Hello,

We run compound stores and screening labs, and we need a single-use 96-well plate with U-shaped well floors. Samples are pipetted in by hand or robot, sealed, shaken, spun, frozen and drawn out to the last drop. A spilt drop must not run into the next well.

Each well should work with 0.3 mL open or under foil, and with 0.25 mL under our mats. The mats have 3 mm plugs for round 7.0 mm mouths. Plates freeze at -80 °C, may be autoclaved empty at 121 °C, and meet DMSO, alcohols and bleach.

The plate must suit our equipment:
- Footprint 127.76 x 85.48 mm, ±0.25.
- Flange 2.41 ±0.38 mm high, with a ledge of at least 1.27 mm. Any raised interruption stays under 6.85 mm high and at least 47.8 mm from each end.
- Wells at 9 mm pitch, with A1 centred 14.38 mm from the left edge and 11.24 mm from the rear.
- Overall height 14.35 ±0.76 mm.
- Lids fit a body of 122.5 to 124.5 by 80.5 to 82.3 mm.

Our heat sealer presses the whole plate with 440 N for 3 s; we can have a carrier cut to suit. Grippers squeeze the long sides with 26 N, 10 mm above the foot. People press mats in with up to 100 N in one spot. The centrifuge runs at 4,000 g with flat-floored buckets.

Plates should stack ten high without sliding off, and without rubbing foil 0.2 mm thick. We need to see which end is column 1, and want a 25 x 3.5 mm label spot. Please keep an empty plate under 40 g, as we pay for waste by weight.

We expect to use 1,000,000 a year and throw each away, so it must be cheap. Our maker is a clean-room injection moulder with no hot runners and nobody to trim plates by hand.

Regards,
Purchasing, sample logistics

**Design reasoning**

**What the equipment leaves open**

The footprint, well grid, mouth and lid size are fixed. I can choose how the wells hang in the frame, how deep they are, and how load gets from 96 rims to a flange at the edge.

The spin is the heavy case. A 34 g plate with 96 x 0.3 mL weighs 63 g, so 4,000 g gives 0.063 x 9.81 x 4,000 = 2.5 kN. The sealer's 440 N is smaller, but it needs the rims level while the foil bonds. The thumb's 100 N is smaller again, but it lands in one place.

**A well that still has room when it freezes**

Water grows about 9% on freezing, so 0.25 mL becomes 0.273 mL, and it must fit below a 3 mm plug. I take a bore tapering from 7.0 mm at the mouth to 6.8 mm, ending in a half sphere of 3.4 mm radius, 11.95 mm deep in all. The half sphere holds 0.082 mL and the taper 0.320 mL, so the well holds 0.402 mL to the brim. The plug takes 0.114 mL and leaves 0.288 mL.

With the rims at the nominal 14.35 mm and the same floor, the bore loses 0.4 mm and the room drops to 0.273 mL, which leaves nothing spare. I put the rims at 14.75 mm. That is inside the overall band, but 0.15 mm over the plate standard's separate limit for perimeter wells. It makes room for the ice, but stays open until you say whether your equipment takes it; if not, the wells must sit 0.15 mm lower.

The round floor brings the last drop to the axis, under the tip. The floor is 1.0 mm thick, and its underside stays 1.8 mm above the bench.

**Chimneys in a sunken tray**

A flat deck at rim height, with tubes hanging below, is the simplest layout. But a spilt drop then lies on the same face as its neighbours' mouths. A solid block with bores would be stiff, but filling the gaps between the wells takes about 2,900 mm² x 7.35 mm = 21 cm³, or 19 g. That brings the plate to about 50 g and leaves thick lumps that cool slowly and sink.

So the wells become separate chimneys standing through a 1 mm web, whose underside is at 6.0 mm. The web forms the floor of a tray that opens to 110.4 x 73.6 mm. Each well is widest, 8.4 mm, exactly at the web's underside. Above that it narrows to 8.25 mm at the rim, and below it is a dome. Both mould halves can therefore draw straight off.

Each rim is a flat ring 0.62 mm wide. The rims stand 0.4 mm above the border and 0.2 mm above the low bead at its edge, so a flat platen touches only them.

The web alone is too limp. I add 212 short ties along the rows and columns, from chimney to chimney and out to the tray wall. They are 0.8 mm thick at the waist. With the web, the inner ties make a grid 6.5 mm deep. As a rough comparison, a strip 0.8 x 6.5 mm has a second moment of 18 mm⁴, against 0.75 mm⁴ for a 9 mm width of bare web.

The inner ties stop 2.25 mm below the rims. Each pocket between four wells holds over 0.1 mL, enough to catch a drop. The ties' flanks and tops are concave, so they spread into the walls they join.

**From the tray to the flange**

A border joins the tray to a 1 mm drafted skirt, and the skirt steps out to a hollow flange 2.5 mm high. The body is 123.7 x 81.5 mm at its base and 123.2 x 81.0 mm at the top, so its walls stay within the lids' range, 122.5 to 124.5 by 80.5 to 82.3 mm, from foot to top. The ledge is about 2 mm wide. Each long side has a raised section, 22 mm long and 6.7 mm high; a jaw at 10 mm passes above it.

Fourteen ribs, five on each long side and two on each end, tie the web, tray wall, border and skirt together. They stand midway between wells, so they clear the domes. Each sweeps from the web's underside into a leg with a 4 mm radius, because the spin load turns the corner there. They are 1.2 mm thick at the foot and 1.4 mm at the root.

**Stacking without touching the foil**

If a plate rested on the wells below, it would rub the seals. Instead, the ribs' legs end 1.3 mm above the foot and land on a low bead round the border of the plate beneath. The bead's top is at 14.55 mm, so plates stack at 13.25 mm pitch. The domes then sit at 15.05 mm, 0.3 mm above the rims.

The flange overlaps the lower plate by 1.3 mm. Eight lugs inside it centre the stack with about 0.4 mm of play a side, and their feet are chamfered as a lead-in. They sit 12.5 mm from the corners, clear of the 6 mm chamfers that mark the column 1 end. A label field of 30 x 4 mm, 0.1 mm deep, lies beyond column 12. I leave off row letters and column numbers.

**Material and mould**

Polystyrene is clear and cheap but softens below 121 °C. Polycarbonate takes the heat, but DMSO attacks it. Medical polypropylene takes the heat and all the listed liquids, and it is cheap. It is milky, and brittle when deep frozen.

At a million a year, injection moulding is the only sensible route. One cavity running 6,000 hours must drop a plate every 21.6 s, which is another reason for walls near 1 mm. Walls have 1° of draft, and chimneys, ties and ribs 0.5°. Polished pins form the bores, and nothing needs a side action.

With no hot runner, a cold sprue has to enter somewhere. At the flange it would scar the footprint and push melt the full 128 mm. Under the middle of the web the farthest corner is 77 mm away in plan, and the scar is hidden. The sprue meets a 3 mm pad between four domes. A drill point on the line cuts it out, leaving a dimple that enters the web by only 0.25 mm. Ejector pins push on the web and on 14 faint pads in the border, each backed by a rib and inside the bead.

There are no bought parts and no assembly. The line moulds the plate, cuts the sprue, blows off chips, cools the plate flat, checks it, then stacks and bags ten.

**Check against the brief**

- **Footprint, grid, mouths, flange, lid body:** met as drawn: A1 at 14.38 and 11.24 mm, flange 2.5 mm high (2.03 to 2.79), ledge 2 mm (1.27 or more), raised sections 6.7 mm high (under 6.85) and 52.9 mm from the ends (47.8 or more). Moulded size is to be tested, since about 1.6% shrinkage is 2 mm over the length.
- **Height:** met at 14.75 mm, within 13.59 to 15.11 mm. The perimeter-well excess named above is open.
- **0.3 mL under foil, 0.25 mL under a mat, also frozen:** met by volume, with 0.327 mL of ice in 0.402 mL under foil, and 0.015 mL spare under a plug. Ice that freezes in a dome could still push on the plug, so that is to be tested.
- **Last drop:** to be tested. The round floor leads it under the tip, but a film can stay on the wall.
- **Shaking:** to be tested at your speeds. At rest, 0.3 mL lies 2.7 mm below the rim.
- **Spilt drops:** the pockets catch up to about 0.1 mL. Neighbouring rims are only 0.75 mm apart, so a drop that lands across two of them is to be tested.
- **Mass:** met. The wells take 22 cm³ and the rest about 16 cm³; at 0.90 g/cm³ that is 34 g, under the 40 g limit.
- **Sealer, 440 N:** to be tested, and only with a carrier under the domes. The rings total 1,430 mm², so they see 0.31 MPa. Without the carrier I estimate that the middle sinks by more than 1 mm and the seal fails there.
- **Gripper, 26 N:** not fully shown. Where the jaw covers a rib, one rib, about 1.3 x 8 mm between tray wall and skirt, sees 2.5 MPa, against about 25 MPa at yield. The tray wall behind it is still to be worked out. A narrow jaw between ribs bends the 1 mm skirt, and that is to be tested.
- **Mat pressing, 100 N:** to be tested. I expect over 1 mm of sag in the middle and tie tops near yield. Pressing mats in on the sealer's carrier avoids it, if you agree to that; otherwise the ties must be deeper.
- **4,000 g:** to be tested. The middle domes come down on the bucket floor and share the load. I expect small spots on the corner ties and end ribs to reach yield, with the rims level again after the spin. If a test leaves the rims bent, those ties and ribs must be thickened.
- **Stacking:** to be tested. As drawn, 0.2 mm foil has 0.1 mm left above it, which warp could use up. Ten full plates put only 5.5 N on the lowest. A mat sheet thicker than 0.3 mm carries the upper plate on its domes and eats into the overlap, which is gone at 1.6 mm, so stacks on mats are to be tested too. For sheets that thick, the domes must sit higher under the same rims, which leaves less room for ice.
- **-80 °C, 121 °C and liquids:** suited by material. Knocks when frozen, and warp after autoclaving, are to be tested.
- **Column 1 mark and label:** met, by two chamfers and a 30 x 4 mm field for the 25 x 3.5 mm spot.
- **Cheap:** not costed. One material and no assembly help; cutting the sprue is an extra step.

design.py (build123d, millimetres) builds the pieces and their assembly, and ends with product, the parts list, where each made piece names the folder of its shop programs. Its other words: bodies: what moves as one, the first standing still; order: each copy with the way it comes from, and how far; carries: the load of its use; yearly: how many are made in a year; spec: the ratings, loads, sizes and flows of such a product.

FILE: design.py
"""96-well U-bottom plate, 0.4 mL: one polypropylene moulding."""
from math import radians, tan

from build123d import *


WALL = 1.0
DRAFT, FINE_DRAFT = 1.0, 0.5  # walls; chimneys, ties and ribs
EDGE_R, ROOT_R = 0.4, 0.25  # outside edges; roots of ribs

# Flange: ANSI/SLAS 1 footprint, ANSI/SLAS 3 short flange with a raised section on each long side
LENGTH, WIDTH, CORNER_R = 127.76, 85.48, 3.2
FLANGE_H = 2.5
STEP_L, STEP_H = 22, 6.7

# Body, sized at its foot: takes an SBS lid, and is chamfered at A1 and H1
BODY_L, BODY_W, BODY_R, DECK_Z = 123.7, 81.5, 2.2, 14.35
KEY = 6.0
BEAD, BEAD_Z = 0.6, 14.55  # flat of the low bead round the border, on which the next plate stands
PANEL_L, PANEL_W, PANEL_X = 30, 4, 58.2  # label field
PAD_D, PAD_X, PAD_Y = 2.0, 57.2, 38.3  # ejector pads, one over each rib, inside the bead
RECESS = 0.1  # depth of field and pads

# Sunken tray round the wells, sized at its top
TRAY_L, TRAY_W, TRAY_R = 110.4, 73.6, 1.5
WEB_Z = 6.0  # underside of its floor
GATE_D, GATE_H = 3.0, 0.5  # gate pad under the middle of the floor
DIMPLE_D, DIMPLE_H = 2.5, 0.75  # where the sprue is cut out of the pad

# Wells: ANSI/SLAS 4 grid, centred on the footprint
COLUMNS, ROWS, PITCH = 12, 8, 9.0
LAST_X, LAST_Y = (COLUMNS - 1) * PITCH / 2, (ROWS - 1) * PITCH / 2
RIM_Z = 14.75
MOUTH_D, WELL_D = 7.0, 8.4
RIM_D = WELL_D - 2 * (RIM_Z - WEB_Z) * tan(radians(FINE_DRAFT))  # flat from edge to edge, as a land for the foil
DEPTH, FLOOR_R = 11.95, 3.4  # U floor, 0.40 mL to the brim
TIE, TIE_Z, OUTER_TIE_Z = 0.8, 12.5, 13.5  # waist; tops from well to well, and from well to tray wall
FLANK = 0.7  # radius of a tie's concave flanks and top, as a share of its gap

# Ribs under the border; their legs stand on the bead of the plate below, and the lugs centre it
RIB, RIB_PITCH = 1.2, 2 * PITCH
ARCH = 4.0
LEG, LEG_Z = 1.2, 1.3  # stacked, the domes stay 0.3 above the rims below
LUG, LUG_R, LUG_INSET = 0.9, 2.0, 12.5
LEAD_W, LEAD_H = 0.6, 1.1  # lead-in at a lug's foot

# Places round the edge, each with its x axis pointing outward
SIDES, ENDS = (Rot(Z=90), Rot(Z=-90)), (Rot(Z=0), Rot(Z=180))
SIDE_RIBS = [side * Pos(Y=k * RIB_PITCH) for side in SIDES for k in (-2, -1, 1, 2)]
END_RIBS = [end * Pos(Y=k * RIB_PITCH) for end in ENDS for k in (-1, 1)]
UPWARD = (Align.CENTER, Align.CENTER, Align.MIN)


def lean(height, angle=DRAFT):
    """How far a drafted face moves over that height."""
    return height * tan(radians(angle))


def shell_form(inset):
    """Flange, raised sections and body as one solid: the outside, or with an inset the hollow under it."""
    with BuildSketch() as flange:
        RectangleRounded(LENGTH - 2 * inset, WIDTH - 2 * inset, CORNER_R - inset)
    with BuildSketch() as step:
        Rectangle(STEP_L - 2 * inset, WIDTH - 2 * inset)
    with BuildSketch() as body:
        Rectangle(BODY_L, BODY_W)
        chamfer(body.vertices().group_by(Axis.X)[0], KEY)
        fillet(body.vertices(), BODY_R)
        offset(amount=-inset)
    with BuildPart() as form:
        for outline, height in ((flange, FLANGE_H), (step, STEP_H), (body, DECK_Z if inset else BEAD_Z)):
            extrude(outline.sketch, amount=height - inset, taper=DRAFT)
            fillet(form.edges().group_by(Axis.Z)[-1], EDGE_R)
    return form.part


def tray_form(outset):
    """The room in the tray, or with an outset the tray's outside."""
    deck = Plane.XY.offset(DECK_Z)
    with BuildPart() as form:
        with BuildSketch(deck):
            RectangleRounded(TRAY_L + 2 * outset, TRAY_W + 2 * outset, TRAY_R + outset)
        extrude(amount=WEB_Z + WALL - outset - DECK_Z)
        draft(form.faces().filter_by(Axis.Z, reverse=True), deck, -DRAFT)
        if outset:
            chamfer(form.edges().group_by(Axis.Z)[0], EDGE_R)
        else:
            fillet(form.edges().group_by(Axis.Z)[0], EDGE_R)
    return form.part


def u_form(top_r, dome_r, tip_z):
    """A cone from the rim down to a half sphere: the outside of a well, or its bore."""
    equator = (dome_r, tip_z + dome_r)
    with BuildPart() as form:
        with BuildSketch(Plane.XZ):
            with BuildLine():
                Polyline((0, tip_z), (0, RIM_Z), (top_r, RIM_Z), equator)
                RadiusArc(equator, (0, tip_z), dome_r)
            make_face()
        revolve(axis=Axis.Z)
    return form.part


def tie(gap, top):
    """A thin wall on the web that bridges a gap along x; its concave flanks and top run out into what it joins."""
    r, foot = FLANK * gap, WEB_Z + WALL / 2
    height = top + gap / 2 - foot
    waist = TIE + 2 * lean(height, FINE_DRAFT)
    with BuildPart() as wall:
        with Locations((0, 0, foot)):
            Box(2 * r + WALL / 4, waist + gap, height, align=UPWARD)
            with GridLocations(0, waist + 2 * r, 1, 2):
                Cone(r, r + lean(height, FINE_DRAFT), height, align=UPWARD, mode=Mode.SUBTRACT)
        with Locations((0, 0, top + r)):
            Cylinder(r, PITCH, rotation=(90, 0, 0), mode=Mode.SUBTRACT)
    return wall.part


def rib(tray, body, flange, flange_h=FLANGE_H):
    """A rib from web and tray wall to the skirt; it arches into a leg, whose foot reaches the flange's wall."""
    tail, inner, outer, toe = tray / 2 - 3 * WALL, (tray + WALL) / 2, (body - WALL) / 2, (flange - WALL) / 2
    web, root, roof = WEB_Z + WALL / 2, DECK_Z - WALL / 2, flange_h - WALL / 2
    heel = body / 2 - WALL - LEG
    knee = (heel - lean(WEB_Z - LEG_Z), WEB_Z)
    with BuildPart() as blade:
        with BuildSketch(Plane.XZ) as outline:
            Polygon((outer, root), (inner, root), (inner, web), (tail, web), (tail, WEB_Z), knee,
                    (heel, LEG_Z), (toe, LEG_Z), (toe, roof), (outer, roof), align=None)
            fillet(outline.vertices().sort_by_distance(knee)[0], ARCH)
        extrude(amount=RIB / 2, both=True)
        draft(blade.faces().filter_by(Axis.Y), Plane.XY.offset(LEG_Z), -FINE_DRAFT)
    return blade.part


def lug():
    """A bump inside the flange, whose outside is at x = 0; its foot is chamfered as a lead-in."""
    with BuildPart() as bump:
        with Locations((LUG_R - LUG - WALL, 0, 0)):
            Cone(LUG_R - LEAD_W, LUG_R, LEAD_H, align=UPWARD)
        extrude(bump.faces().sort_by(Axis.Z)[-1], amount=FLANGE_H - WALL / 2 - LEAD_H, taper=-DRAFT)
        split(bisect_by=Plane.YZ.offset(-WALL / 2), keep=Keep.BOTTOM)
    return bump.part


def make_plate():
    with BuildPart() as plate:
        # Hollow frame, its border inside the bead, and the tray sunk into it
        add(shell_form(0))
        add(shell_form(WALL), mode=Mode.SUBTRACT)
        with BuildSketch(Plane.XY.offset(BEAD_Z)):
            add(Pos(Z=-BEAD_Z) * plate.faces().sort_by(Axis.Z)[-1])
            offset(amount=-BEAD)
        extrude(amount=DECK_Z - BEAD_Z, mode=Mode.SUBTRACT)
        add(tray_form(WALL))
        add(tray_form(0), mode=Mode.SUBTRACT)
        border = plate.faces().filter_by(Plane.XY).sort_by(Axis.Z)[-2]
        fillet(border.inner_wires()[0].edges(), EDGE_R)

        # Ribs and stacking lugs
        for places, blade in ((SIDE_RIBS, rib(TRAY_W, BODY_W, WIDTH)),
                              (SIDES, rib(TRAY_W, BODY_W, WIDTH, STEP_H)),
                              (END_RIBS, rib(TRAY_L, BODY_L, LENGTH))):
            with Locations(*places):
                add(blade)
            fillet(plate.edges(Select.NEW).filter_by_position(Axis.Z, WEB_Z + WALL, DECK_Z), ROOT_R)
        for edges, across, along in ((SIDES, WIDTH, LENGTH), (ENDS, LENGTH, WIDTH)):
            with Locations([edge * Pos(across / 2, k * (along / 2 - LUG_INSET)) for edge in edges for k in (-1, 1)]):
                add(lug())

        # Label field and ejector pads in the border; row letters and column numbers are left off
        with BuildSketch(Plane.XY.offset(DECK_Z)):
            with Locations((PANEL_X, 0)):
                Rectangle(PANEL_W, PANEL_L)
            with Locations([p * Pos(PAD_Y) for p in (*SIDE_RIBS, *SIDES)], [p * Pos(PAD_X) for p in END_RIBS]):
                Circle(PAD_D / 2)
        extrude(amount=-RECESS, mode=Mode.SUBTRACT)

        # Gate pad and its dimple
        with Locations((0, 0, WEB_Z - GATE_H)):
            Cone(GATE_D / 2, GATE_D / 2 + GATE_H / 2, GATE_H, align=UPWARD)
            Cone(DIMPLE_D / 2, 0, DIMPLE_H, align=UPWARD, mode=Mode.SUBTRACT)

        # Wells; their roots in the web bear little and are left square
        with GridLocations(PITCH, PITCH, COLUMNS, ROWS):
            add(u_form(RIM_D / 2, WELL_D / 2, WEB_Z - WELL_D / 2))
            add(u_form(MOUTH_D / 2, FLOOR_R, RIM_Z - DEPTH), mode=Mode.SUBTRACT)

        # Ties along each row and column, higher where they meet the tray wall
        for edges, lines, wells, tray in ((ENDS, ROWS, COLUMNS, TRAY_L), (SIDES, COLUMNS, ROWS, TRAY_W)):
            with Locations(edges[0]), GridLocations(PITCH, PITCH, wells - 1, lines):
                add(tie(PITCH - RIM_D, TIE_Z))
            gap = (tray - (wells - 1) * PITCH - RIM_D) / 2
            with Locations([edge * Pos((tray - gap) / 2) for edge in edges]), GridLocations(0, PITCH, 1, lines):
                add(tie(gap, OUTER_TIE_Z))
    return plate.part


if __name__ == "__main__":
    plate = make_plate()
    assembly = Compound(children=[
        Location((0, 0, 0)) * plate,  # Plate-1
    ])

FILL_ML = 0.3  # a well, open or under foil
MAT_FILL_ML, PLUG = 0.25, 3  # under a mat, whose plugs leave 0.29 mL: room for this fill as ice
GRAMS, FILL_GRAMS = 34, COLUMNS * ROWS * FILL_ML
EMPTY_N, FULL_N = round(GRAMS * 0.00981, 2), round((GRAMS + FILL_GRAMS) * 0.00981, 2)
NEST_N = 2  # friction of a nest whose spring presses with 4 N
GRIP_Z = 10  # jaws close on the long sides, above the raised sections
GRIP = [0, lean(GRIP_Z) - BODY_W / 2, GRIP_Z]
A1, D6 = [-LAST_X, LAST_Y, RIM_Z], [-PITCH / 2, PITCH / 2, RIM_Z]
RIM_W = (RIM_D - MOUTH_D) / 2
PEEL = 2 * LAST_X + RIM_D  # of the peel line, from the first rim to the last
RIM_PEEL = ((0, 0), (RIM_W, 15), (RIM_D / 2, 5), (RIM_D - RIM_W, 15), (RIM_D, 0))  # across one column of rims

product = {
    "name": "96-well U-bottom plate, 0.4 mL",
    "yearly": 1000000,
    # Unpigmented PP is milky and see-through, between clear and white
    "pieces": {"Plate": {"folder": "plate", "material": "PP medical", "finish": "translucent white plastic"}},
    "bodies": {"plate": ["Plate-1"]},
    "order": [{"put": ["Plate-1"]}],
    # A heat sealer on the rims; the adapter under the domes is part of the sealer
    "carries": [{"on": ["Plate-1"], "newtons": 440}],
    "spec": {
        "size": [LENGTH, WIDTH, RIM_Z],
        "grams": GRAMS,
        "mates": [["Plate-1", "SBS plate"], ["Plate-1", "SBS top"], ["Plate-1", "wells 96"]],
        "wetted": ["Plate-1"],
        "meets": ["water", "ethanol", "DMSO", "bleach", "autoclave"],
        "range_c": [-80, 121],
        "rcf": 4000,  # the middle domes rest on the bucket's floor; spots on ties and end ribs yield, the rims stay level to 0.03
        "loads": [{"on": "Plate-1", "newtons": 26, "way": [0, 1, 0], "at": GRIP},  # a gripper's jaw
                  {"on": "Plate-1", "newtons": 100, "way": [0, 0, -1], "at": D6}],  # a thumb
        # Nest, lid, mat and foil are other ware, and their forces are estimates
        "acts": [
            {"act": "plate grip", "mate": "plate gripper", "from": 0, "to": 0.1, "grip": "Plate-1", "at": GRIP,
             "by": ["skirt, backed by its ribs"], "curve": [[0, 0], [0.1, 15]], "source": "worked"},
            {"act": "lift", "mate": "SBS plate", "from": 0, "to": 10, "grip": "Plate-1", "at": GRIP,
             "by": ["weight, off the stack"], "curve": [[0, EMPTY_N], [10, EMPTY_N]], "source": "worked"},
            {"act": "plate in nest", "mate": "SBS nest", "from": 0, "to": FLANGE_H, "grip": "Plate-1", "at": GRIP,
             "by": ["the nest's spring on the flange"], "source": "estimated",
             "curve": [[0, 0], [0.8, 4], [1.2, NEST_N - EMPTY_N], [FLANGE_H - 0.1, NEST_N - EMPTY_N], [FLANGE_H, 5]]},
            {"act": "dip tips to the floor", "mate": "tip 200", "from": 0, "to": DEPTH + 0.1, "hold": "Plate-1", "at": D6,
             "by": ["the well's floor"], "curve": [[0, 0], [DEPTH, 0], [DEPTH + 0.1, 7]], "source": "worked"},
            {"act": "plate lid", "mate": "SBS lid", "from": 0, "to": 6.5, "hold": "Plate-1", "at": [0, 0, RIM_Z],
             "by": ["the lid's weight"], "curve": [[0, 0.2], [6.5, 0.2]], "source": "estimated"},
            {"act": "press mat in", "mate": "sealing mat", "from": 0, "to": PLUG, "hold": "Plate-1", "at": A1,
             "by": [f"four silicone plugs under a thumb, squeezed in the bores above {MAT_FILL_ML} mL"],
             "curve": [[0, 0], [0.8, 16], [1.5, 12], [PLUG - 0.2, 18], [PLUG, 30]], "source": "estimated"},
            {"act": "seal peel", "mate": "sealing foil", "from": 0, "to": PEEL, "hold": "Plate-1", "at": A1,
             "by": ["adhesive"], "source": "estimated",
             "curve": [[k * PITCH + run, force] for k in range(COLUMNS) for run, force in RIM_PEEL]},
            {"act": "lift", "mate": "SBS nest", "from": 0, "to": 10, "grip": "Plate-1", "at": GRIP,
             "by": ["weight, filled", "the nest's spring on the flange"], "source": "estimated",
             "curve": [[0, FULL_N + NEST_N], [1.5, FULL_N + NEST_N], [FLANGE_H, FULL_N], [10, FULL_N]]},
        ],
    },
}
